Builders of coating machines keep asking us for a small automatic airless spray gun: bolted to the machine, with no operator holding it. It sprays paint, lacquer, oil or glue, solvent- or water-based, up to 80 °C. We'd sell about 1,000 a year. These are trade buyers in the middle of the market: they pay for a gun that lasts, but not for luxury. It often rides on a moving arm, so keep it under 200 g, 75 mm long and 35 mm wide and high, connections included.

The pump gives up to 120 bar through a hose with a G 1/4 swivel nut and a 60 degree cone seal. The machine's own valve switches control air, 5 to 8 bar, through a 6 mm tube. Air on means spray. Air off, or lost, means shut, even at full pump pressure. The bracket has two M5 screws, 11 mm apart, coming up from below. There will be solvent vapour about, so the gun has to be earthed through that bracket. Some customers keep their paint circulating, so we need a second liquid connection that can stay closed.

The spray is a flat fan. The user must be able to aim it at any angle and have it stay there, and change tips on the machine with one spanner. Customers already stock flat tips with a 12.3 mm barrel and a 15 mm flange 2 mm thick, 10 mm long overall, so stick to that format. Depending on the tip, flow runs from 0.2 to 3.5 l/min. Nobody is going to adjust seals in service. When one wears, it should show on the outside, and paint must never get into the air line.

**Design reasoning**

## Forces on a small needle

Paint at 120 bar tries to push the needle open; air at only 5 bar must lift it. The needle is therefore thin: 2 mm in the paint.

- Paint on the needle: 3.14 mm² × 12 MPa = 38 N.
- Seal friction: estimated at 18 N, or 33 N if the packing's share doubles; to be tested.
- Shutting therefore needs 38 + 33 = 71 N in the worst case.
- Spring: 13.6 N/mm, pressed from 16.2 to 10.3 mm, gives 80 N shut. After 1 mm of lift it gives 94 N.
- Air on a 17 mm piston with a 2.5 mm rod: 222 mm² × 0.5 MPa = 111 N.

Spring and air thus bracket the job. The seat stops the needle forwards, with the piston 0.5 mm off the cylinder floor. The cover's spigot stops the piston backwards.

## Fitting it all into a 25 mm square

Tip, seat, needle, piston and spring lie on one axis. Both connections leave the rear at opposite corners, 8.7 mm off each centre plane; two M3 screws take the other corners.

| Choice | Alternative | Why it loses |
|---|---|---|
| 17 mm piston | 14 mm | 75 N at 5 bar, under the 71 N of spring plus about 12 N of opening friction |
| | 20 mm | 10 mm radius cuts into the inlet thread, which starts 9.3 mm from the axis |
| Hose at the rear | Hose on the side | 25 mm body + 6.2 mm hexagon + 8.8 mm thread = 40 mm, over the 35 mm limit |
| Slanted paint passage | Cross-drilling from outside | needs one more plug that holds 120 bar |
| Self-pressing packing | Gland tightened by hand | needs adjusting, and friction set by feel eats the closing margin |
| Brazed carbide inserts | Pressed in | bought diameters vary by 0.075 mm; on 6 mm that is 1.25% strain, ten times what the steel bears elastically |

## Getting paint to the seat

Paint runs forward in a 2.5 mm drilling along one corner. A 2 mm hole slanted at 40 degrees joins it to the chamber behind the seat. It is drilled through the open boss and starts square on a cone. A side port into the same chamber takes a plug or a circulation fitting.

At 3.5 l/min the 1.5 mm seat bore sees 33 m/s, so ½ρv² is about 5 bar, small against 120. The lifted ball leaves a ring 0.5 mm wide but 3.4 mm² in area, against 1.8 mm² in the bore.

The inlet fitting's hexagon lands on the cover, while its O-ring seals radially in a 4.7 mm bore. No length then sets the squeeze, and the thin wall beside the thread stays dry.

## Keeping paint out of the air

A PTFE sleeve with a 1.95 mm bore is stretched over the needle. An O-ring round it is squeezed 25% and follows wear. Behind it, a 1 mm leak hole opens to the side; behind that, a U-cup holds the air. Paint passing the packing thus has a way out before it reaches the U-cup.

The needle grows to 2.5 mm between the two seals. At full lift this step enters the U-cup's heel, but the lip stays on the full rod, 0.6 mm away.

## Tip, fan and spanner

The nut clamps tip flange and acetal gasket against the seat's head. It stops 1.3 mm short of the body, so all its force reaches the gasket. Loosened, it lets the tip turn; tightened, friction holds the angle. Paint pushes the tip over its 6.7 mm rear mouth, with 35.3 mm² × 12 MPa = 423 N.

The tip insert has a vee ground across a blind bore, equal to a 0.53 mm hole. At 120 bar it passes about 0.22 mm² × 155 m/s × 0.8 = 1.6 l/min. Other flows need other inserts with the same outside.

## Materials and processes at 1,000 a year

No mould or die pays, so pieces are cut from bar. Stainless 303 resists both solvent- and water-based paint, and machines well.

| Piece | Material | Process | What it asks of the shape |
|---|---|---|---|
| Body | 303 | turn, mill, drill, tap, passivate | bores stepping down from both ends, except the U-cup's groove |
| Cover | 303 | turn, mill, drill, tap, passivate | spigot and pocket from one side |
| Seat screw | 303 | turn from hexagon bar | thread relief |
| Tip holder | 303 | turn, bore, mill | open channel and flats |
| Packing screw, plug | 303 | turn, thread, slot | 1 mm saw slots |
| Thrust ring | 303 | turn | plain faces |
| Fluid fitting | 303 | turn, drill, mill | nose that passes the port thread |
| Tip nut | C360 brass, nickel-plated | turn from hexagon bar | thread masked in plating |
| Needle | 420, 52 HRC | turn, harden, grind | one gentle step |
| Piston | 6061-T6, hard anodised | turn, anodise, then drill, ream, mill | standard O-ring groove |
| Packing, gasket | PTFE; acetal | turn | plain steps |
| Spring | music wire, phosphated | coil, phosphate, grind ends, preset | three active coils |

**Bought:** carbide tip insert, seat insert and 2 mm ball; O-rings (FFKM in paint, FKM in air); U-cup; M3 screws; push-in air fitting. The inserts, 6 h11, sit in 6.1 H9 bores, which leaves a braze gap of 0.05 to 0.11 mm a side. Paint pushes each onto a shoulder, so the braze mainly seals.

## Assembly from both ends

1. Braze inserts and ball before any seal is near, keeping the needle's sealing length cool, as the heat would soften it; lap the seat. Press the piston on the needle.
2. From the front: packing with O-ring, thrust ring, packing screw.
3. From the rear: U-cup, needle with piston, spring, cover O-ring, cover and screws.
4. Fluid fitting, then air fitting.
5. Hold the needle back with air and screw in the seat.
6. Plug, gasket, tip, nut. Test for leaks and switching.

## Check against the brief

| Target | Verdict |
|---|---|
| 75 mm long, 35 mm wide and high | met with the second port closed: 66.5 mm long, 30 mm each way over the connections |
| Under 200 g | about 173 g estimated; to be weighed |
| Holds 120 bar | to be tested: the thinnest boss wall, 1.2 mm at the seat's O-ring, sees 12 × 14.2 / 2.4 = 71 MPa against about 240 MPa yield, but the corner of the side port's floor comes within 0.8 mm of the chamber, and its stress, plug tightened, has to be worked out first |
| Shuts at 120 bar without air | 80 − 38 − 18 = 24 N left; 5 N with a spring 5% weak and packing friction doubled, which a needle seated 0.4 mm further forward uses up (0.4 × 13.6 = 5 N). The spring's load therefore has to be set with shims, which aren't in the model yet; then to be tested |
| Opens at 5 bar | 111 − 94 − 12 = 5 N left at full lift without paint pressure, almost nothing with a spring 5% strong; paint pressure helps; to be tested |
| Hose, 6 mm tube, bracket | tube and bracket met: push-in fitting, two M5 at 11 mm; hose missed: it fits the G 1/4 thread and 60 degree cone, but nothing in the gun keeps the fitting from turning with the hose's nut |
| 80 °C, solvents | seal materials chosen for it; to be tested, with the acetal gasket's creep under the nut; the push-in fitting's heat limit has to be got from its maker |
| Earthing | metal path from outer metal pieces to bracket; to be measured, the lifted needle included: its path runs through piston and spring to the cover, and hard anodising or phosphate at the contacts would cut it off, so the piston's bore and spring pocket are cut after anodising, and the spring's ends are ground after phosphating |
| Fan at any angle, one spanner, stocked tips | aim, spanner and tips met: 360 degrees, 22 mm nut, whose 12.5 and 15.2 mm bores take the 12.3 mm barrel and 15 mm flange; staying at the angle not shown: grip to be tested |
| 0.2 to 3.5 l/min | passages sized for it; to be tested per insert |
| Second connection | missed for customers who circulate their paint: the port is there and plugged, but the circulation fitting is a further piece, and with the inlet's hose end a common one would pass the 35 mm limit. Beside the body 7.8 mm is left; a fitting that low, its seal for 120 bar and its hose thread have to be worked out before release |
| No adjustment, visible leaks, clean air line | no adjustment and a leak hole to the outside: met; clean air line and packing life: to be tested, since the needle's step, which leaked paint can wet, reaches the U-cup's heel |
| 1,000 a year, mid-market | processes suit the number; not costed; life of seat, spring and seals to be found by cycling |

Weak spots, all still open:

- Length tolerances may let the stroke vary from 0.6 to 1.4 mm, by estimate; they have to be added up before the shims are sized.
- The 0.5 mm ring at the ball can catch grit that the bores would pass, so buyers must be asked to filter finer than that.
- The fitting's M6 stem yields at about 3.5 N m, so a second spanner must hold its hexagon while the hose is tightened. Forgetting it could break a 120 bar joint, so before release the gun itself must keep the hexagon from turning. This is missed so far: the hexagon stops at whatever angle its thread gives, so a fixed fork would seldom fit it, and the 13.2 mm hose thread lets no close ring pass. A hold that takes any angle and bears the hose's tightening torque has to be worked out.
- The air fitting stands 2.2 mm below the mounting face, so the bracket must end at the cover; buyers have yet to agree.
- The flat land under the air fitting's O-ring ends right at its groove; a smaller chamfer on the cover's edge must widen it.
- The packing screw sits deep, and changing the packing means removing the needle first; the job has to be tried on a first gun.
- The U-cup is a special-order size, with no maker's offer yet.

The model still lacks four things needed before release: a hold in the gun for the fitting's hexagon, shims for the spring, the smaller chamfer on the cover's edge, and a circulation fitting that stays within the 35 mm limit.

design.py (build123d, millimetres) builds the pieces and their assembly, and ends with product, the parts list, where each made piece names the folder of its shop programs.

FILE: design.py
"""Automatic airless spray gun: air lifts the needle, a spring shuts it. Each piece lies along its own Z, which points to the rear."""
from math import cos, hypot, radians, sin, sqrt, tan

from build123d import *


# _D: diameter, _P: pitch, _L: length, _AF: across flats, _Z: place behind the body's front face, _TURN: angle as tightened
BREAK, MOUTH = 0.3, 0.2  # lead-in chamfer; countersink over a thread's diameter
SHANK_PRESS = 0.02  # interference of the needle in the piston
BRAZE_GAP = 0.05  # the least gap a side round the two carbide inserts
# The fine threads of nut, seat, packing screw and plug engage under one diameter; with nut and seat at 10 N m they shear at under 50 MPa

# Body and cover
SIDE, CORNER, EDGE = 25, 1.7, 0.4
BODY_L, COVER_L = 21, 6.5
PORT_OFF = 8.7
FLUID_AT, AIR_AT = (-PORT_OFF, PORT_OFF), (PORT_OFF, -PORT_OFF)
SPIGOT_D, COVER_FLOOR, VENT_D, STEM_CLEAR = 16.95, 1, 1.5, 6.3
SCREW_D, SCREW_P, SCREW_L, SCREW_HEAD = 3, 0.5, 12, 6.72  # cover screws, ISO 10642
SCREW_AT, SCREW_CLEAR, SCREW_TAP, SCREW_DRILL = [(8, 8), (-8, -8)], 3.4, 6.5, 8
MOUNT_D, MOUNT_P, MOUNT_TAP, MOUNT_DRILL = 5, 0.8, 6.8, 8.1  # two M5 in the underside for the machine's bracket
MOUNT_SPAN, MOUNT_Z = 11, 6.5

# Tip nut, and the boss that it screws on
NUT_AF, NUT_D, NUT_L, NUT_TURN = 22, 25, 17, 35
NUT_HEX, NUT_FRONT, NUT_REAR = 5.2, 1.4, 1  # lengths of the hexagon and its two chamfers
NUT_MOUTH, NUT_SINK, NUT_FACE, NUT_NOSE, NUT_NOSE_R, NUT_CONE = 12.5, 0.6, 15, 18.5, 2, 21.8
NUT_LIP, NUT_GUIDE, NUT_GUIDE_L, NUT_THREAD = 2.3, 15.2, 3, 9.8
NUT_LEAD_ANGLE = 30  # a cone leads flange and gasket from the thread into the guide
BOSS_D, BOSS_P, BOSS_L = 18, 1, 9.5  # M18x1
BOSS_NECK, BOSS_RELIEF, BOSS_LEAD = 16.6, 2, 0.7

# Tip, with the barrel and flange of the common flat airless tip
TIP_D, TIP_L, TIP_TURN = 12.3, 10, -9
TIP_FLATS, TIP_FLATS_L, CHANNEL_W, CHANNEL_L = 10.6, 3.8, 5.2, 2.2
WINDOW_D, DOME_D, DOME_H = 5, 4.9, 0.8
FLANGE_D, FLANGE_L, GASKET_L, OUTLET = 15, 2, 2, 2
INSERT_D, WINDOW_L, JET_L, JET_INLET_L = 6, 1.5, 5.3, 2.7  # the paint presses the carbide insert on its shoulder
VEE_ANGLE, VEE_DEPTH, JET_D, JET_POINT = 60, 0.7, 0.8, 0.3  # the vee cuts the blind bore open, to an orifice of 0.53 mm

# Seat
SEAT_D, SEAT_P, SEAT_L = 12, 1, 9.3  # M12x1
SEAT_AF, SEAT_HEAD_D, SEAT_HEAD, SEAT_EDGE = 15, 16.4, 2.5, 0.85  # the chamfer clears the nut's cone
SEAT_NECK, SEAT_RELIEF, SEAT_FLOOR = 10.6, 1.5, 5
VALVE_L, VALVE_BORE, VALVE_MOUTH, VALVE_ANGLE = 3, 1.5, 2.8, 60

# O-rings, as bore and cord. Those in the paint are FFKM, which bears lacquer thinner; those in the air are FKM
SEAT_RING, GLAND_RING, PLUG_RING = (12, 1), (3.2, 1), (2, 1)
PISTON_RING, JOINT_RING, FITTING_RING = (14, 1.5), (3, 1), (4.5, 1)
GLAND, GLAND_W = 0.75, 1.4  # depth and width for a 1 mm cord
GLAND_D = GLAND_RING[0] + 2 * GLAND  # the bore in which packing and fluid fitting seal
PILOT_D, GLAND_LEAD = GLAND_D - 0.05, 0.45  # their diameter in it, and its lead-in

# Bores and passages of the body
SEAT_RECESS, SEAT_TAP_Z = 14.2, -1.2
CONE_Z, CHAMBER_D, CHAMBER_Z = 0.3, 8.2, 4.8
PACK_D, PACK_P, PACK_TAP_Z, PACKING_Z = 8, 0.5, 7, 7.8  # M8x0.5, and the shoulder for the thrust ring
GUIDE_D, GUIDE_L, DRAIN_D = 2.1, 0.6, 2.8  # the close guide backs the packing up
CUP_Z, CUP_GROOVE, CUP_MOUTH = 12.2, 2, 4.5  # the U-cup is folded in behind a rim
CYLINDER_D, CYLINDER_Z, CYLINDER_LEAD = 17, 14.7, 0.6
PASSAGE, SIDE_BORE, SIDE_BORE_L = 2.5, 2, 10
SLANT_D, SLANT_ANGLE = 2, 40
LEAK_Z, LEAK_D, LEAK_L, LEAK_MOUTH, LEAK_MOUTH_L = 11.2, 1, 12, 2, 7.5  # drains the needle between packing and U-cup
AIR_RECESS, AIR_DRILL = 5.25, 7
AIR_SLOT_D, AIR_SLOT_W, AIR_SLOT_OFF = 10, 1, 4.8

# The two fluid ports. The plug is tightened on the side port's floor, and has an O-ring in its end
PORT_D, PORT_P = 6, 0.75  # M6x0.75; the side port also takes a circulation fitting
PORT_SINK, SIDE_PORT_Z, SLOT_W, SLOT_L = 6.5, 3.8, 1, 1.2
SIDE_PORT_L, PORT_PLAIN = 6.8, 1.15
REAR_TAP, REAR_CORE, REAR_PORT_L, REAR_DRILL = 6.8, 7.2, 10.5, 4.5
PLUG_NOSE_D, PLUG_NOSE_L, PLUG_RECESS = 5.1, 1.9, 4

# Packing and U-cup. The packing's O-ring presses its thin sleeve on the needle and follows wear, so nothing is adjusted
PACKING_BORE, PACKING_FLANGE = 1.95, 0.8  # the soft bore is stretched over the needle
COLLAR_ROOT, COLLAR_TIP, COLLAR_L = 3.2, 2.6, 0.8  # wipes the needle
THRUST_D, THRUST_BORE, THRUST_L = 7.3, 3.4, 0.8
PACK_SCREW_L, PACK_SCREW_BORE, PACK_SLOT_L, PACK_NOSE_L = 2.6, 4, 1, 0.45
CUP_D, CUP_L, CUP_LIP = 5.5, 1.8, 0.4

# Needle, piston and spring. The spring gives 80 N shut and 94 N open, within 5%. It shuts against 38 N from paint at 120 bar
# and about 18 N of seal friction; air at 5 bar lifts with 111 N, less about 12 N of friction.
NEEDLE_D, ROD_D, STROKE = 2, 2.5, 1  # in the paint, and in the U-cup
SOCKET_D, SOCKET_ANGLE = 1.6, 120  # takes a carbide ball of the needle's diameter
STEP_Z, STEP_L, SHANK_D, SHANK_L = 11.1, 0.9, 2, 3.5
PISTON_D, PISTON_L, PISTON_GAP = 16.9, 3.6, 0.5
GROOVE_D, GROOVE_W, HUB_D, PISTON_FLOOR = 14.4, 2, 5, 1
SPRING_D, SPRING_WIRE, SPRING_COILS, SPRING_FREE, SPRING_ROOM = 12.3, 1.5, 3, 16.2, 12.7

# Fluid fitting. Its hexagon seats on the cover, which takes the hose's bending; it is held with a second spanner while the hose is tightened
HOSE_D, HOSE_P, HOSE_L, HOSE_END = 13.16, 1.337, 8.8, 11.4  # G 1/4 male, ISO 228
HEX_AF, HEX_D, HEX_L, HEX_LEAD, HEX_TURN = 10, 11.3, 6.2, 0.9, 43
HOSE_CONE, HOSE_BORE, HOSE_BORE_L = 10.4, 5, 13  # 60 degree cone, BS 5200
STEM_BORE, STEM_THREAD = 2, 11.5
NOSE_D, NOSE_L, PILOT_L, NOSE_GAP = 4.3, 0.5, 3.8, 0.5  # the O-ring behind the nose seals radially, so no length sets its squeeze

# Push-in air fitting for 6 mm tube
SHELL_D, SHELL_L, RIM_D, RIM_L = 10, 12.3, 12, 1.2
AIR_D, AIR_P, AIR_STEM, AIR_GROOVE = 5, 0.8, 3, 6.8  # M5
AIR_TAP, AIR_PORT_L = 4.2, 5.4
TUBE_D, SLEEVE_D, SLEEVE_L, RIM_TRAVEL = 6, 7.6, 4, 0.6

# Places and lengths that follow
INSERT_BORE = INSERT_D + 2 * BRAZE_GAP
SEAT_Z = -BOSS_L - SEAT_HEAD
GASKET_Z = SEAT_Z - GASKET_L
TIP_Z = GASKET_Z - TIP_L
NUT_Z = GASKET_Z - FLANGE_L - NUT_LIP
VALVE_Z = SEAT_Z + SEAT_FLOOR
APEX_Z = VALVE_Z + VALVE_L - VALVE_MOUTH / 2 / tan(radians(VALVE_ANGLE / 2))
BALL_Z = APEX_Z + NEEDLE_D / 2 / sin(radians(VALVE_ANGLE / 2))  # the ball's centre in the seat's cone
SOCKET_L = SOCKET_D / 2 / tan(radians(SOCKET_ANGLE / 2))
NEEDLE_Z = BALL_Z + NEEDLE_D / 2 / sin(radians(SOCKET_ANGLE / 2)) - SOCKET_L
NUT_NOSE_L = NUT_NOSE_R - sqrt(NUT_NOSE_R**2 - (NUT_NOSE - NUT_FACE)**2 / 4)
NUT_LEAD_L = (BOSS_D - BOSS_P - NUT_GUIDE) / 2 / tan(radians(NUT_LEAD_ANGLE))
CONE_W = (SEAT_D - SEAT_P - CHAMBER_D) / 2
CONE_L = CONE_W * tan(radians(SLANT_ANGLE))
PACKING_L = PACKING_FLANGE + GLAND_W
POCKET_Z = PACKING_Z + PACKING_L
DRAIN_Z = POCKET_Z + GUIDE_L
PISTON_Z = CYLINDER_Z + PISTON_GAP
SPRING_Z = PISTON_Z + PISTON_FLOOR
REAR_Z = BODY_L + COVER_L
INLET_Z = BODY_L - REAR_PORT_L + NOSE_GAP
SPIGOT_L = BODY_L - PISTON_Z - PISTON_L - STROKE
SPRING_L = REAR_Z - COVER_FLOOR - SPRING_Z
NEEDLE_L = PISTON_Z - NEEDLE_Z
STEM_L = REAR_Z - INLET_Z
FITTING_L = STEM_L + HEX_L + HOSE_L
HOSE_LEAD = (HOSE_D - HOSE_END) / 2
HOSE_CONE_L = (HOSE_CONE - HOSE_BORE) / 2 * sqrt(3)
AXIS_H = PORT_OFF + RIM_D / 2

# The slanted passage is drilled through the open boss. It starts square on the chamber's cone and meets the drilling in the corner
SLANT_R = CHAMBER_D / 2 + CONE_W / 2
SLANT_AT = Vector(*FLUID_AT).normalized() * SLANT_R + Vector(0, 0, CONE_Z + CONE_L / 2)
SLANT_WAY = Vector(*FLUID_AT).normalized() * sin(radians(SLANT_ANGLE)) + Vector(0, 0, cos(radians(SLANT_ANGLE)))
SLANT_L = (hypot(*FLUID_AT) - SLANT_R) / sin(radians(SLANT_ANGLE))
FLUID_DRILL = BODY_L - (SLANT_AT + SLANT_WAY * SLANT_L).Z + SLANT_D / 2

UP, DOWN = (Align.CENTER, Align.CENTER, Align.MIN), (Align.CENTER, Align.CENTER, Align.MAX)
POINT = {118: 0.3, 140: 0.182, 180: 0}  # length of a drill's point, in diameters


def section(*points):
    """Half a section through the Z axis, from (diameter, z) points."""
    with BuildSketch(Plane.XZ) as sketch:
        Polygon(*[(d / 2, z) for d, z in points], align=None)
    return sketch.sketch


def drill(d, depth, angle=140):
    """A drilled hole with its point, down from the origin."""
    with BuildPart() as hole:
        revolve(section((0, 0), (d, 0), (d, -depth), (0, -depth - POINT[angle] * d)), Axis.Z)
    return hole.part


def tapped(d, pitch, thread, depth, mouth, angle=140):
    """A blind tapped hole with a countersunk mouth, down from the origin."""
    core = d - pitch
    with BuildPart() as hole:
        revolve(section((0, 0), (mouth, 0), (d, (d - mouth) / 2), (d, -thread), (core, -thread), (core, -depth), (0, -depth - POINT[angle] * core)), Axis.Z)
    return hole.part


def block(length):
    """The square block with all its edges chamfered."""
    with BuildPart() as part:
        with BuildSketch():
            Rectangle(SIDE, SIDE)
            chamfer(vertices(), CORNER)
        extrude(amount=length)
        chamfer(faces().filter_by(Axis.Z).edges(), EDGE)
    return part.part


def hexagon(flats):
    with BuildSketch() as sketch:
        RegularPolygon(flats / 2, 6, major_radius=False)
    return sketch.sketch


def seal_bore():
    """The plain bore and its lead-in under the rear port's thread."""
    with BuildPart() as hole:
        revolve(section((0, -REAR_CORE), (PORT_D - PORT_P, -REAR_CORE), (GLAND_D, -REAR_CORE - GLAND_LEAD), (GLAND_D, NOSE_GAP - REAR_PORT_L),
                        (REAR_DRILL, NOSE_GAP - REAR_PORT_L), (REAR_DRILL, -REAR_PORT_L), (0, -REAR_PORT_L)), Axis.Z)
    return hole.part


def make_body():
    core, pocket = SEAT_D - SEAT_P, PACK_D - PACK_P
    rear = Plane.XY.offset(BODY_L)
    near = Plane((-SIDE / 2, 0, SIDE_PORT_Z), z_dir=(-1, 0, 0))
    far = Plane((SIDE / 2, 0, LEAK_Z), z_dir=(1, 0, 0))
    under = Plane((0, -SIDE / 2, MOUNT_Z), x_dir=(1, 0, 0), z_dir=(0, -1, 0))
    cuts = [
        (rear * Pos(FLUID_AT), tapped(PORT_D, PORT_P, REAR_TAP, REAR_CORE, PORT_D + MOUTH, 180)),
        (rear * Pos(FLUID_AT), seal_bore()),
        (rear * Pos(FLUID_AT), drill(PASSAGE, FLUID_DRILL)),
        (Location(Plane(SLANT_AT - SLANT_WAY, z_dir=-SLANT_WAY)), drill(SLANT_D, SLANT_L + 1, 118)),
        (rear * Pos(AIR_AT), drill(AIR_RECESS, GLAND, 180)),
        (rear * Pos(AIR_AT), drill(PASSAGE, AIR_DRILL)),
        *[(rear * Pos(at), tapped(SCREW_D, SCREW_P, SCREW_TAP, SCREW_DRILL, SCREW_D + MOUTH)) for at in SCREW_AT],
        (near.location, tapped(PORT_D, PORT_P, SIDE_PORT_L - PORT_PLAIN, SIDE_PORT_L, PORT_SINK, 180)),
        (near.location, drill(SIDE_BORE, SIDE_BORE_L)),
        (far.location, drill(LEAK_MOUTH, LEAK_MOUTH_L, 118)),
        (far.location, drill(LEAK_D, LEAK_L, 118)),
        *[(under * Pos(way * MOUNT_SPAN / 2, 0), tapped(MOUNT_D, MOUNT_P, MOUNT_TAP, MOUNT_DRILL, MOUNT_D + MOUTH)) for way in (1, -1)],
    ]
    with BuildPart() as body:
        add(block(BODY_L))
        revolve(section((0, 0), (BOSS_NECK, 0), (BOSS_NECK, -BOSS_RELIEF), (BOSS_D, -BOSS_RELIEF), (BOSS_D, BOSS_LEAD - BOSS_L), (BOSS_D - 2 * BOSS_LEAD, -BOSS_L), (0, -BOSS_L)), Axis.Z)
        # Seat thread, chamber, packing, needle passage, U-cup and cylinder
        revolve(section((0, -BOSS_L), (SEAT_RECESS, -BOSS_L), (SEAT_RECESS, GLAND - BOSS_L), (SEAT_D, GLAND - BOSS_L), (SEAT_D, SEAT_TAP_Z), (core, SEAT_TAP_Z),
                        (core, CONE_Z), (CHAMBER_D, CONE_Z + CONE_L), (CHAMBER_D, CHAMBER_Z), (PACK_D, CHAMBER_Z), (PACK_D, PACK_TAP_Z), (pocket, PACK_TAP_Z),
                        (pocket, PACKING_Z), (GLAND_D + GLAND_LEAD, PACKING_Z), (GLAND_D, PACKING_Z + GLAND_LEAD), (GLAND_D, POCKET_Z),
                        (GUIDE_D, POCKET_Z), (GUIDE_D, DRAIN_Z), (DRAIN_D, DRAIN_Z), (DRAIN_D, CUP_Z), (CUP_D, CUP_Z), (CUP_D, CUP_Z + CUP_GROOVE),
                        (CUP_MOUTH, CUP_Z + CUP_GROOVE), (CUP_MOUTH, CYLINDER_Z - MOUTH), (CUP_MOUTH + MOUTH, CYLINDER_Z),
                        (CYLINDER_D, CYLINDER_Z), (CYLINDER_D, BODY_L - CYLINDER_LEAD), (CYLINDER_D + CYLINDER_LEAD, BODY_L), (0, BODY_L)), Axis.Z, mode=Mode.SUBTRACT)
        for place, hole in cuts:
            add(place * hole, mode=Mode.SUBTRACT)
        # A slot at the cylinder's floor lets the air in ahead of the piston
        with Locations((AIR_SLOT_OFF, -AIR_SLOT_OFF, CYLINDER_Z)):
            Cylinder(AIR_SLOT_D / 2, AIR_SLOT_W, align=UP, mode=Mode.SUBTRACT)
    return body.part


def make_cover():
    rear = Plane.XY.offset(COVER_L)
    with BuildPart() as cover:
        add(block(COVER_L))
        Cylinder(SPIGOT_D / 2, SPIGOT_L, align=DOWN)
        chamfer(faces().sort_by(Axis.Z)[0].edges(), BREAK)
        with Locations((0, 0, COVER_L - COVER_FLOOR)):
            Cylinder(SPRING_ROOM / 2, 2 * COVER_L, align=DOWN, mode=Mode.SUBTRACT)
        with Locations(rear):
            Hole(VENT_D / 2)
            with Locations(FLUID_AT):
                Hole(STEM_CLEAR / 2)
            with Locations(AIR_AT):
                Hole(PASSAGE / 2)
                add(tapped(AIR_D, AIR_P, AIR_TAP, AIR_PORT_L, AIR_D + MOUTH, 180), mode=Mode.SUBTRACT)
            with Locations(*SCREW_AT):
                CounterSinkHole(SCREW_CLEAR / 2, SCREW_HEAD / 2, counter_sink_angle=90)
    return cover.part


NUT_OUTSIDE = [(NUT_NOSE, NUT_NOSE_L), (NUT_CONE, NUT_L - NUT_HEX), (NUT_D, NUT_L - NUT_HEX + NUT_FRONT), (NUT_D, NUT_L - NUT_REAR), (NUT_CONE, NUT_L)]
NUT_INSIDE = [(BOSS_D - BOSS_P, NUT_LIP + NUT_GUIDE_L + NUT_LEAD_L), (NUT_GUIDE, NUT_LIP + NUT_GUIDE_L), (NUT_GUIDE, NUT_LIP), (NUT_MOUTH, NUT_LIP)]


def make_tip_nut():
    outline = [*NUT_OUTSIDE, (BOSS_D + 2 * BREAK, NUT_L), (BOSS_D, NUT_L - BREAK), (BOSS_D, NUT_L - NUT_THREAD), (BOSS_D - BOSS_P, NUT_L - NUT_THREAD),
               *NUT_INSIDE, (NUT_MOUTH, NUT_SINK), (NUT_MOUTH + 2 * NUT_SINK, 0), (NUT_FACE, 0)]
    with BuildPart() as nut:
        with BuildSketch(Plane.XZ):
            with BuildLine():
                line = Polyline([(d / 2, z) for d, z in outline])
                RadiusArc(line @ 1, line @ 0, -NUT_NOSE_R)
            make_face()
        revolve(axis=Axis.Z)
        extrude(hexagon(NUT_AF), NUT_L, mode=Mode.INTERSECT)
    return nut.part


def make_tip_holder():
    flange, shoulder = TIP_L - FLANGE_L, CHANNEL_L + WINDOW_L
    with BuildPart() as holder:
        revolve(section((WINDOW_D, 0), (TIP_D - 2 * BREAK, 0), (TIP_D, BREAK), (TIP_D, flange), (FLANGE_D, flange), (FLANGE_D, TIP_L - BREAK), (FLANGE_D - 2 * BREAK, TIP_L),
                        (INSERT_BORE + 2 * BREAK, TIP_L), (INSERT_BORE, TIP_L - BREAK), (INSERT_BORE, shoulder), (WINDOW_D, shoulder)), Axis.Z)
        Box(FLANGE_D, CHANNEL_W, CHANNEL_L, align=UP, mode=Mode.SUBTRACT)
        with GridLocations(0, TIP_FLATS + TIP_D, 1, 2):
            Box(TIP_D, TIP_D, TIP_FLATS_L, align=UP, mode=Mode.SUBTRACT)
    return holder.part


DOME_R = (DOME_D**2 / 4 + DOME_H**2) / (2 * DOME_H)


def make_tip_insert():
    # Tungsten carbide; its maker grinds the vee and grades it by flow
    shoulder = DOME_H + WINDOW_L
    inlet, jet = drill(PASSAGE, JET_INLET_L, 118), drill(JET_D, JET_L - JET_POINT - POINT[118] * JET_D, 118)
    with BuildPart() as insert:
        with BuildSketch(Plane.XZ):
            with BuildLine():
                RadiusArc((0, 0), (DOME_D / 2, DOME_H), -DOME_R)
                Polyline((DOME_D / 2, DOME_H), (DOME_D / 2, shoulder), (INSERT_D / 2 - BREAK / 2, shoulder), (INSERT_D / 2, shoulder + BREAK), (INSERT_D / 2, JET_L), (0, JET_L), (0, 0))
            make_face()
        revolve(axis=Axis.Z)
        with Locations((0, 0, JET_L)):
            add([inlet, jet], mode=Mode.SUBTRACT)
        with BuildSketch(Plane.YZ):
            with Locations((0, VEE_DEPTH)):
                Triangle(A=VEE_ANGLE, b=DOME_D, c=DOME_D, align=(Align.CENTER, Align.MAX))
        extrude(amount=DOME_D, both=True, mode=Mode.SUBTRACT)
    return insert.part


def ring(outside, bore, length, edge=0):
    """A plain turned ring, with its outer edges chamfered."""
    with BuildPart() as part:
        Cylinder(outside / 2, length, align=UP)
        if edge:
            chamfer(edges().filter_by(GeomType.CIRCLE), edge)
        Hole(bore / 2)
    return part.part


def make_tip_gasket():
    return ring(FLANGE_D, OUTLET, GASKET_L, BREAK)


def make_thrust_ring():
    return ring(THRUST_D, THRUST_BORE, THRUST_L)

def make_seat_screw():
    relief = SEAT_HEAD + SEAT_RELIEF
    with BuildPart() as seat:
        revolve(section((OUTLET, 0), (SEAT_HEAD_D - 2 * SEAT_EDGE, 0), (SEAT_HEAD_D, SEAT_EDGE), (SEAT_HEAD_D, SEAT_HEAD), (SEAT_NECK, SEAT_HEAD), (SEAT_NECK, relief), (SEAT_D, relief),
                        (SEAT_D, SEAT_L - BOSS_LEAD), (SEAT_D - 2 * BOSS_LEAD, SEAT_L), (INSERT_BORE + 2 * BREAK, SEAT_L), (INSERT_BORE, SEAT_L - BREAK), (INSERT_BORE, SEAT_FLOOR), (OUTLET, SEAT_FLOOR)), Axis.Z)
        extrude(hexagon(SEAT_AF), SEAT_L, mode=Mode.INTERSECT)
    return seat.part


def make_seat_insert():
    # Tungsten carbide with a lapped cone. Pressure and needle both push it onto its floor
    with BuildPart() as insert:
        add(ring(INSERT_D, VALVE_BORE, VALVE_L, BREAK))
        with Locations((0, 0, VALVE_L)):
            CounterSinkHole(VALVE_BORE / 2, VALVE_MOUTH / 2, counter_sink_angle=VALVE_ANGLE)
    return insert.part

PACK_NOSE = [(THRUST_D, PACK_SCREW_L), (THRUST_D, PACK_SCREW_L - PACK_NOSE_L), (PACK_D, PACK_SCREW_L - PACK_NOSE_L - (PACK_D - THRUST_D) / 2)]


def make_packing_screw():
    # It clamps the thrust ring on the body's shoulder, at about 1 N m, before the needle goes in
    with BuildPart() as screw:
        revolve(section((PACK_SCREW_BORE, 0), (PACK_SCREW_BORE, PACK_SCREW_L), *PACK_NOSE, (PACK_D, BREAK), (PACK_D - 2 * BREAK, 0)), Axis.Z)
        Box(2 * PACK_D, SLOT_W, PACK_SLOT_L, align=UP, mode=Mode.SUBTRACT)
    return screw.part


def make_packing():
    sleeve = GLAND_RING[0]
    with BuildPart() as packing:
        revolve(section((PACKING_BORE, -COLLAR_L), (COLLAR_TIP, -COLLAR_L), (COLLAR_ROOT, 0), (PILOT_D, 0), (PILOT_D, PACKING_FLANGE), (sleeve, PACKING_FLANGE),
                        (sleeve, PACKING_L), (PACKING_BORE, PACKING_L)), Axis.Z)
    return packing.part


def make_needle():
    shank, step, end = SHANK_D + SHANK_PRESS, STEP_Z - NEEDLE_Z, NEEDLE_L + SHANK_L
    with BuildPart() as needle:
        revolve(section((0, SOCKET_L), (SOCKET_D, 0), (NEEDLE_D, 0), (NEEDLE_D, step), (ROD_D, step + STEP_L), (ROD_D, NEEDLE_L), (shank, NEEDLE_L), (shank, end), (0, end)), Axis.Z)
        chamfer(faces().sort_by(Axis.Z)[-1].edges(), BREAK)
    return needle.part


def make_needle_ball():
    with BuildPart() as ball:
        Sphere(NEEDLE_D / 2)
    return ball.part


def make_piston():
    with BuildPart() as piston:
        add(ring(PISTON_D, SHANK_D, PISTON_L, BREAK / 2))
        with BuildSketch(Plane.XY.offset(PISTON_L / 2)):
            Circle(CYLINDER_D)
            Circle(GROOVE_D / 2, mode=Mode.SUBTRACT)
        extrude(amount=GROOVE_W / 2, both=True, mode=Mode.SUBTRACT)
        with BuildSketch(Plane.XY.offset(PISTON_FLOOR)):
            Circle(SPRING_ROOM / 2)
            Circle(HUB_D / 2, mode=Mode.SUBTRACT)
        extrude(amount=PISTON_L, mode=Mode.SUBTRACT)
    return piston.part


def make_spring():
    # The room that the fitted coil takes; its ends are closed and ground
    return ring(SPRING_D, SPRING_D - 2 * SPRING_WIRE, SPRING_L)


NOSE = [(NOSE_D - 2 * MOUTH, 0), (NOSE_D, MOUTH), (NOSE_D, NOSE_L)]
PILOT = [(PILOT_D, NOSE_L + GLAND_W), (PILOT_D, PILOT_L), (PORT_D, PILOT_L + (PORT_D - PILOT_D) / 2)]


def make_fluid_fitting():
    hose, throat = FITTING_L - HOSE_L, FITTING_L - HOSE_CONE_L
    with BuildPart() as fitting:
        revolve(section((0, 0), *NOSE, (GLAND_RING[0], NOSE_L), (GLAND_RING[0], NOSE_L + GLAND_W), *PILOT,
                        (PORT_D, STEM_L), (HEX_D - 2 * HEX_LEAD, STEM_L), (HEX_D, STEM_L + HEX_LEAD), (HEX_D, hose), (0, hose)), Axis.Z)
        extrude(hexagon(HEX_AF), hose, mode=Mode.INTERSECT)
        revolve(section((0, hose), (HOSE_END, hose), (HOSE_D, hose + HOSE_LEAD), (HOSE_D, FITTING_L - HOSE_LEAD), (HOSE_END, FITTING_L),
                        (HOSE_CONE, FITTING_L), (HOSE_BORE, throat), (0, throat)), Axis.Z)
        with Locations((0, 0, FITTING_L)):
            add(drill(HOSE_BORE, HOSE_BORE_L), mode=Mode.SUBTRACT)
            Hole(STEM_BORE / 2)
    return fitting.part


PLUG_NOSE = [(PLUG_NOSE_D, 0), (PLUG_NOSE_D, PLUG_NOSE_L), (PORT_D, PLUG_NOSE_L + (PORT_D - PLUG_NOSE_D) / 2)]


def make_plug():
    with BuildPart() as plug:
        revolve(section((0, GLAND), (PLUG_RECESS, GLAND), (PLUG_RECESS, 0), *PLUG_NOSE, (PORT_D, SIDE_PORT_L - EDGE), (PORT_D - 2 * EDGE, SIDE_PORT_L), (0, SIDE_PORT_L)), Axis.Z)
        with Locations((0, 0, SIDE_PORT_L)):
            Box(2 * PORT_D, SLOT_W, SLOT_L, align=DOWN, mode=Mode.SUBTRACT)
    return plug.part


def make_o_ring(bore, cord):
    with BuildPart() as o_ring:
        Torus((bore + cord) / 2, cord / 2)
    return o_ring.part


def make_u_cup():
    # The heel on z = 0; the lips point toward the air, and are drawn free
    wall, mid = (CUP_D - ROD_D) / 2, (CUP_D + ROD_D) / 2
    with BuildPart() as cup:
        revolve(section((ROD_D + 0.1, 0), (CUP_D - 0.1, 0), (CUP_D, CUP_L / 2), (CUP_D + CUP_LIP, 0.8 * CUP_L), (CUP_D, CUP_L), (mid + wall / 2, CUP_L), (mid, CUP_L / 2),
                        (mid - wall / 2, CUP_L), (ROD_D, CUP_L), (ROD_D - CUP_LIP, 0.8 * CUP_L), (ROD_D, CUP_L / 2)), Axis.Z)
    return cup.part


def make_cover_screw():
    head = (SCREW_HEAD - SCREW_D) / 2
    with BuildPart() as screw:
        revolve(section((0, 0), (SCREW_HEAD, 0), (SCREW_D, -head), (SCREW_D, BREAK - SCREW_L), (SCREW_D - 2 * BREAK, -SCREW_L), (0, -SCREW_L)), Axis.Z)
        extrude(hexagon(2), -1.3, mode=Mode.SUBTRACT)
    return screw.part


def make_air_fitting():
    sleeve = SHELL_L - SLEEVE_L - RIM_TRAVEL
    with BuildPart() as shell:
        revolve(section((0, -AIR_STEM), (AIR_D - AIR_P, -AIR_STEM), (AIR_D, AIR_P / 2 - AIR_STEM), (AIR_D, 0), (AIR_D - AIR_P, 0), (AIR_D - AIR_P, GLAND),
                        (AIR_GROOVE, GLAND), (AIR_GROOVE, 0), (SHELL_D, 0), (SHELL_D, SHELL_L - BREAK), (SHELL_D - 2 * BREAK, SHELL_L),
                        (SLEEVE_D + 0.1, SHELL_L), (SLEEVE_D + 0.1, sleeve), (TUBE_D + 0.2, sleeve), (TUBE_D + 0.2, 2), (0, 2)), Axis.Z)
        extrude(hexagon(PASSAGE), SHELL_L, both=True, mode=Mode.SUBTRACT)
    return shell.part


def make_release_collar():
    with BuildPart() as collar:
        with Locations((0, 0, SHELL_L + RIM_TRAVEL)):
            Cylinder(RIM_D / 2, RIM_L, align=UP)
            fillet(edges().filter_by(GeomType.CIRCLE), 0.5)
            Cylinder(SLEEVE_D / 2, SLEEVE_L + RIM_TRAVEL, align=DOWN)
        Hole(TUBE_D / 2 + 0.1, 2 * SHELL_L)
    return collar.part


GUN = Location(Plane((0, 0, AXIS_H), x_dir=(0, 1, 0), z_dir=(1, 0, 0)))  # the body's frame in the product


def at(z, across=(0, 0), turn=0):
    """A place in the product, z behind the body's front face."""
    return GUN * Location((*across, z), turn)


def point(z, across=(0, 0)):
    return list(at(z, across).position)


def thread(male, d, pitch, start, end, across=(0, 0)):
    return {"male": male, "d": d, "pitch": pitch, "from": [*across, start], "to": [*across, end]}


if __name__ == "__main__":
    side_port = Location(Plane((SIDE_PORT_Z, SIDE_PORT_L - SIDE / 2, AXIS_H), x_dir=(0, 0, 1), z_dir=(0, -1, 0)))
    cover_screw = make_cover_screw()
    assembly = Compound(children=[
        at(0) * make_body(),  # Body-1
        at(BODY_L) * make_cover(),  # Cover-1
        *[at(REAR_Z, place) * cover_screw for place in SCREW_AT],  # Cover screw, thread lock
        at(NUT_Z, turn=NUT_TURN) * make_tip_nut(),  # Tip nut-1
        at(TIP_Z, turn=TIP_TURN) * make_tip_holder(),  # Tip holder-1
        at(TIP_Z + CHANNEL_L - DOME_H, turn=TIP_TURN) * make_tip_insert(),  # Tip insert-1
        at(GASKET_Z) * make_tip_gasket(),  # Tip gasket-1
        at(SEAT_Z) * make_seat_screw(),  # Seat screw-1
        at(VALVE_Z) * make_seat_insert(),  # Seat insert-1
        at(GLAND / 2 - BOSS_L) * make_o_ring(*SEAT_RING),  # Seat O-ring-1
        at(PACKING_Z - THRUST_L - PACK_SCREW_L) * make_packing_screw(),  # Packing screw-1
        at(PACKING_Z - THRUST_L) * make_thrust_ring(),  # Thrust ring-1
        at(PACKING_Z) * make_packing(),  # Packing-1
        at(POCKET_Z - GLAND_W / 2) * make_o_ring(*GLAND_RING),  # Packing O-ring-1
        at(CUP_Z) * make_u_cup(),  # U-cup seal-1
        at(NEEDLE_Z) * make_needle(),  # Needle-1
        at(BALL_Z) * make_needle_ball(),  # Needle ball-1
        at(PISTON_Z) * make_piston(),  # Piston-1
        at(PISTON_Z + PISTON_L / 2) * make_o_ring(*PISTON_RING),  # Piston O-ring-1
        at(SPRING_Z) * make_spring(),  # Spring-1
        at(INLET_Z + NOSE_L + GLAND_W / 2, FLUID_AT) * make_o_ring(*GLAND_RING),  # Inlet O-ring-1
        at(INLET_Z, FLUID_AT, HEX_TURN) * make_fluid_fitting(),  # Fluid fitting-1
        side_port * Pos(0, 0, GLAND / 2) * make_o_ring(*PLUG_RING),  # Plug O-ring-1
        side_port * make_plug(),  # Plug-1
        at(BODY_L - GLAND / 2, AIR_AT) * make_o_ring(*JOINT_RING),  # Cover O-ring-1
        at(REAR_Z + GLAND / 2, AIR_AT) * make_o_ring(*FITTING_RING),  # Air fitting O-ring-1
        at(REAR_Z, AIR_AT) * make_air_fitting(),  # Air fitting-1
        at(REAR_Z, AIR_AT) * make_release_collar(),  # Release collar-1
    ])

    def made(folder, material="stainless steel 303", finish="stainless steel", threads=None):
        return {"folder": folder, "material": material, "finish": finish, **({"threads": threads} if threads else {})}

    def o_ring(size, rubber="FKM"):
        return {"bought": "ORING {}x{}".format(*size), "material": f"rubber {rubber}", "finish": "black rubber"}

    def carbide(name, grams):
        return {"bought": f"tungsten carbide {name}", "material": "tungsten carbide", "finish": "blackened steel", "grams": grams}

    def fit(d, z, size, across=(0, 0), **more):
        return {"at": [across[0] + d / 2, across[1], z], "size": size, **more}

    def level(d, z, place=0.05, across=(0, 0)):
        return {"at": [across[0], across[1] + d / 2, z], "place": place}

    def put(copy, way, travel=40):
        return {"put": [copy], "from": way, "travel": travel}

    AHEAD, BEHIND, NEAR, FAR = [-1, 0, 0], [1, 0, 0], [0, -1, 0], [0, 1, 0]
    PUSH_IN = "push-in pneumatic fitting M5, 6 mm tube, straight, round body with hexagon socket, 10 bar"
    SIDE_THREAD = {"male": False, "d": PORT_D, "pitch": PORT_P, "from": [-SIDE / 2, 0, SIDE_PORT_Z], "to": [SIDE_PORT_L - PORT_PLAIN - SIDE / 2, 0, SIDE_PORT_Z]}
    MOUNT_THREADS = [{"male": False, "d": MOUNT_D, "pitch": MOUNT_P, "from": [x, -SIDE / 2, MOUNT_Z], "to": [x, MOUNT_TAP - SIDE / 2, MOUNT_Z]} for x in (MOUNT_SPAN / 2, -MOUNT_SPAN / 2)]

    product = {
        "name": "Automatic airless spray gun",
        "yearly": 1000,
        "pieces": {
            "Body": made("body", threads=[
                thread(True, BOSS_D, BOSS_P, -BOSS_L, -BOSS_RELIEF), thread(False, SEAT_D, SEAT_P, GLAND - BOSS_L, SEAT_TAP_Z), thread(False, PACK_D, PACK_P, CHAMBER_Z, PACK_TAP_Z),
                thread(False, PORT_D, PORT_P, BODY_L, BODY_L - REAR_TAP, FLUID_AT), SIDE_THREAD, *MOUNT_THREADS]),
            "Cover": made("cover"),
            "Tip nut": made("tip_nut", "brass C360", "nickel", threads=[thread(False, BOSS_D, BOSS_P, NUT_L, NUT_L - NUT_THREAD)]),
            "Tip holder": made("tip_holder"),
            "Tip insert": carbide("airless spray tip insert, flat fan, 0.53 mm orifice", 1.6),
            "Tip gasket": made("tip_gasket", "acetal (POM)", "white plastic"),
            "Seat screw": made("seat_screw", threads=[thread(True, SEAT_D, SEAT_P, SEAT_L, SEAT_HEAD + SEAT_RELIEF)]),
            "Seat insert": carbide(f"ball valve seat {INSERT_D} x {VALVE_BORE} x {VALVE_L}, lapped", 1.1),
            "Packing screw": made("packing_screw", threads=[thread(True, PACK_D, PACK_P, PACK_SCREW_L - PACK_NOSE_L, 0)]),
            "Thrust ring": made("thrust_ring"),
            "Packing": made("packing", "PTFE", "white plastic"),  # a filled seal grade
            "Needle": made("needle", "stainless steel 420"),
            "Needle ball": carbide(f"ball {NEEDLE_D} mm, grade 10", 0.06),
            "Piston": made("piston", "aluminium 6061-T6", "aluminium"),  # hard anodised before bore and spring pocket are cut, whose bare metal earths the needle
            "Spring": made("spring", "spring steel", "blackened steel"),  # music wire, phosphated before its ends are ground bare, preset and greased
            "Fluid fitting": made("fluid_fitting", threads=[thread(True, PORT_D, PORT_P, PILOT_L, STEM_THREAD), thread(True, HOSE_D, HOSE_P, FITTING_L, FITTING_L - HOSE_L)]),
            "Plug": made("plug", threads=[thread(True, PORT_D, PORT_P, PLUG_NOSE_L, SIDE_PORT_L)]),
            "Cover screw, thread lock": {"bought": f"ISO10642 M{SCREW_D}x{SCREW_L}", "material": "stainless steel 304", "finish": "stainless steel"},
            "Seat O-ring": o_ring(SEAT_RING, "FFKM"),
            "Packing O-ring": o_ring(GLAND_RING, "FFKM"),
            "Inlet O-ring": o_ring(GLAND_RING, "FFKM"),
            "Plug O-ring": o_ring(PLUG_RING, "FFKM"),
            "Piston O-ring": o_ring(PISTON_RING),
            "Cover O-ring": o_ring(JOINT_RING),
            "Air fitting O-ring": o_ring(FITTING_RING),
            # A miniature size, ordered from a seal maker
            "U-cup seal": {"bought": f"pneumatic rod seal {ROD_D} x {CUP_D} x {CUP_L}, FKM u-cup", "material": "rubber FKM", "finish": "black rubber", "grams": 0.06},
            "Air fitting": {"bought": PUSH_IN, "material": "brass", "finish": "nickel", "grams": 4, "threads": [thread(True, AIR_D, AIR_P, 0, -AIR_STEM)]},
            "Release collar": {"bought": PUSH_IN, "material": "pom", "finish": "dark grey plastic", "grams": 0.3},
        },
        "bodies": {"frame": ["Body-1"], "needle": ["Needle-1", "Needle ball-1", "Piston-1", "Piston O-ring-1"], "nut": ["Tip nut-1"], "tip": ["Tip holder-1", "Tip insert-1"], "collar": ["Release collar-1"]},
        # The ball is silver-brazed into the needle's socket
        # Each insert is centred on a pin and silver-brazed on its shoulder, by induction, with a ring of cadmium-free Ag 449 under flux;
        # then the flux is washed off, the steel is buffed and the seat's cone is lapped in
        "joins": [["Tip insert-1", "Tip holder-1", "solder"], ["Seat insert-1", "Seat screw-1", "solder"], ["Needle-1", "Piston-1", "press"], ["Needle ball-1", "Needle-1", "solder"]],
        "joints": [
            {"name": "lift", "type": "slide", "on": "frame", "moves": "needle", "at": point(PISTON_Z), "axis": BEHIND, "range": [0, STROKE]},
            {"name": "nut", "type": "screw", "on": "frame", "moves": "nut", "at": point(NUT_Z), "axis": BEHIND, "pitch": BOSS_P, "range": [-9 * 360, 0], "comes_out": True},
            {"name": "fan", "type": "hinge", "on": "frame", "moves": "tip", "at": point(TIP_Z), "axis": BEHIND, "after": {"nut": -180}, "holds_by": ["Tip nut-1", "Tip holder-1"]},
            {"name": "release", "type": "slide", "on": "frame", "moves": "collar", "at": point(REAR_Z + SHELL_L, AIR_AT), "axis": AHEAD, "range": [0, RIM_TRAVEL]},
        ],
        "stops": [{"joint": "lift", "at": 0, "between": ["Needle ball-1", "Seat insert-1"]}, {"joint": "lift", "at": STROKE, "between": ["Piston-1", "Cover-1"]},
                  {"joint": "nut", "at": 0, "between": ["Tip nut-1", "Tip holder-1"]}],
        "springs": [{"copy": "Spring-1", "from": ["frame", point(SPRING_Z + SPRING_L)], "to": ["needle", point(SPRING_Z)]}],
        "order": [
            {"put": ["Body-1"]},
            {"group": "packing", "steps": [{"put": ["Packing-1"]}, put("Packing O-ring-1", BEHIND, 10)]},
            put("@packing", AHEAD), put("Thrust ring-1", AHEAD), put("Packing screw-1", AHEAD), put("U-cup seal-1", BEHIND),
            {"group": "needle", "steps": [{"put": ["Needle-1"]}, put("Needle ball-1", AHEAD, 10), put("Piston-1", BEHIND, 10), put("Piston O-ring-1", BEHIND, 10)]},
            put("@needle", BEHIND), put("Spring-1", BEHIND), put("Cover O-ring-1", BEHIND), put("Cover-1", BEHIND),
            {"put": ["Cover screw, thread lock-1", "Cover screw, thread lock-2"], "from": BEHIND, "travel": 20},
            {"group": "inlet", "steps": [{"put": ["Fluid fitting-1"]}, put("Inlet O-ring-1", AHEAD, 10)]},
            put("@inlet", BEHIND), put("Air fitting O-ring-1", BEHIND),
            {"put": ["Air fitting-1", "Release collar-1"], "from": BEHIND, "travel": 20},
            {"group": "seat", "steps": [{"put": ["Seat screw-1"]}, put("Seat insert-1", BEHIND, 10)]},
            # Air holds the needle back while the seat is screwed in
            put("Seat O-ring-1", AHEAD), put("@seat", AHEAD),
            {"group": "plug", "steps": [{"put": ["Plug-1"]}, put("Plug O-ring-1", FAR, 10)]}, put("@plug", NEAR),
            {"group": "tip", "steps": [{"put": ["Tip holder-1"]}, put("Tip insert-1", BEHIND, 15)]},
            put("Tip gasket-1", AHEAD), put("@tip", AHEAD), put("Tip nut-1", AHEAD),
        ],
        "show": [{"move": {"nut": -180}, "seconds": 1}, {"move": {"fan": 90}, "seconds": 1}, {"move": {"nut": 0}, "seconds": 1},
                 *[{"move": {"lift": lift}, "seconds": 0.75} for lift in (STROKE, 0, STROKE, 0)]],
        "stands": False, "mounted": ["Body-1"], "part_of": "coating machine",

        # The close lengths keep the piston off the cylinder's floor, set the spring's load and the O-rings' squeeze
        "tolerances": {
            "Body": {"general": "ISO 2768-mK", "datums": [[0, SIDE / 2 - 2, BODY_L], [CYLINDER_D / 2, 0, SPRING_Z]], "features": [
                fit(CYLINDER_D, SPRING_Z, "H8", ra=0.8), fit(CUP_D, CUP_Z + 1, "H9"), fit(GLAND_D, POCKET_Z - 1, "H8", position=0.04, ra=0.8),
                fit(GUIDE_D, POCKET_Z + GUIDE_L / 2, "H7", position=0.04), fit(GLAND_D, INLET_Z + 1, "H8", FLUID_AT, ra=0.8),
                level(SEAT_AF, -BOSS_L), level(SEAT_D + 1, GLAND - BOSS_L), level(THRUST_D - 1, PACKING_Z), level(GLAND_D - 1, POCKET_Z), level(SPRING_D, CYLINDER_Z)]},
            "Cover": {"general": "ISO 2768-mK", "datums": [[0, SIDE / 2 - 2, 0], [SPIGOT_D / 2, 0, -SPIGOT_L / 2]], "features": [
                fit(SPIGOT_D, -SPIGOT_L / 2, "h8"), level(GROOVE_D, -SPIGOT_L), level(HUB_D, COVER_L - COVER_FLOOR), level(SPRING_D, COVER_L)]},
            "Piston": {"datums": [[0, HUB_D, 0], [SHANK_D / 2, 0, PISTON_L / 2]], "features": [
                fit(SHANK_D, PISTON_L / 2, "H6"), fit(PISTON_D, EDGE, "h8", position=0.04), fit(GROOVE_D, PISTON_L / 2, "h8", ra=0.8),
                level(SPRING_D - SPRING_WIRE, PISTON_FLOOR), level(GROOVE_D, PISTON_L)]},
            "Needle": {"datums": [[0, ROD_D / 2 - 0.1, NEEDLE_L], [NEEDLE_D / 2, 0, NEEDLE_L / 2]], "features": [
                fit(NEEDLE_D, NEEDLE_L / 2, "h6", ra=0.2), fit(ROD_D, NEEDLE_L - 1, "h6", ra=0.2), fit(SHANK_D + SHANK_PRESS, NEEDLE_L + 1, "h5"), level(NEEDLE_D - MOUTH, 0)]},
            "Seat screw": {"datums": [[0, SEAT_D / 2 + 0.5, SEAT_HEAD], [INSERT_BORE / 2, 0, SEAT_FLOOR + 1]], "features": [fit(INSERT_BORE, SEAT_FLOOR + 1, "H9"), level(INSERT_D - 2, SEAT_FLOOR)]},
            "Tip holder": {"features": [fit(INSERT_BORE, TIP_L / 2, "H9")]},
            # The braze takes up the scatter of the bought inserts: its gap is 0.05 to 0.11 a side
            "Seat insert": {"datums": [[0, INSERT_D / 2 - 1, 0]], "features": [fit(INSERT_D, VALVE_L / 2, "h11"), level(INSERT_D - 2, VALVE_L)]},
            "Tip insert": {"features": [fit(INSERT_D, JET_L - 1, "h11")]},
            "Packing": {"features": [fit(PACKING_BORE, 1, "H9"), fit(PILOT_D, PACKING_FLANGE / 2, "h9"), fit(GLAND_RING[0], PACKING_L - 0.5, "h9")]},
            "Thrust ring": {"features": [fit(THRUST_D, THRUST_L / 2, "h11")]},
            "Fluid fitting": {"datums": [[0, PORT_D / 2 + 1, STEM_L], [PILOT_D / 2, 0, PILOT_L - 1]], "features": [
                fit(PILOT_D, PILOT_L - 1, "h8"), fit(GLAND_RING[0], NOSE_L + GLAND_W / 2, "h9", ra=0.8), level(GLAND_RING[0], 0)]},
            "Plug": {"datums": [[0, PLUG_NOSE_D / 2 - 0.2, 0]], "features": [level(PLUG_RING[0], GLAND)]},
        },
        "spec": {
            "size": [68, None, None], "grams": 158, "celsius": [5, 80],
            "mates": [["Fluid fitting-1", "G1/4"], ["Body-1", "M5"]],
            "work": [{"drive": "lift", "by": "fluid", "out": "lift", "travel": STROKE, "rated": 111}],
            "loads": [{"in": copy, "bar": 120} for copy in ("Body-1", "Fluid fitting-1", "Seat screw-1", "Tip holder-1")],
            "flows": [{"of": "paint", "bar": 120, "in": point(INLET_Z + FITTING_L - 2, FLUID_AT), "out": point(TIP_Z + CHANNEL_L), "open": {"lift": STROKE}, "shut": {"lift": 0}, "bore": 0.5},
                      {"of": "air", "bar": 8, "in": point(REAR_Z + SHELL_L - 2, AIR_AT), "out": point(CYLINDER_Z + STROKE / 2, (0, HUB_D)), "open": {"lift": STROKE}, "bore": 0.8}],
        },
    }
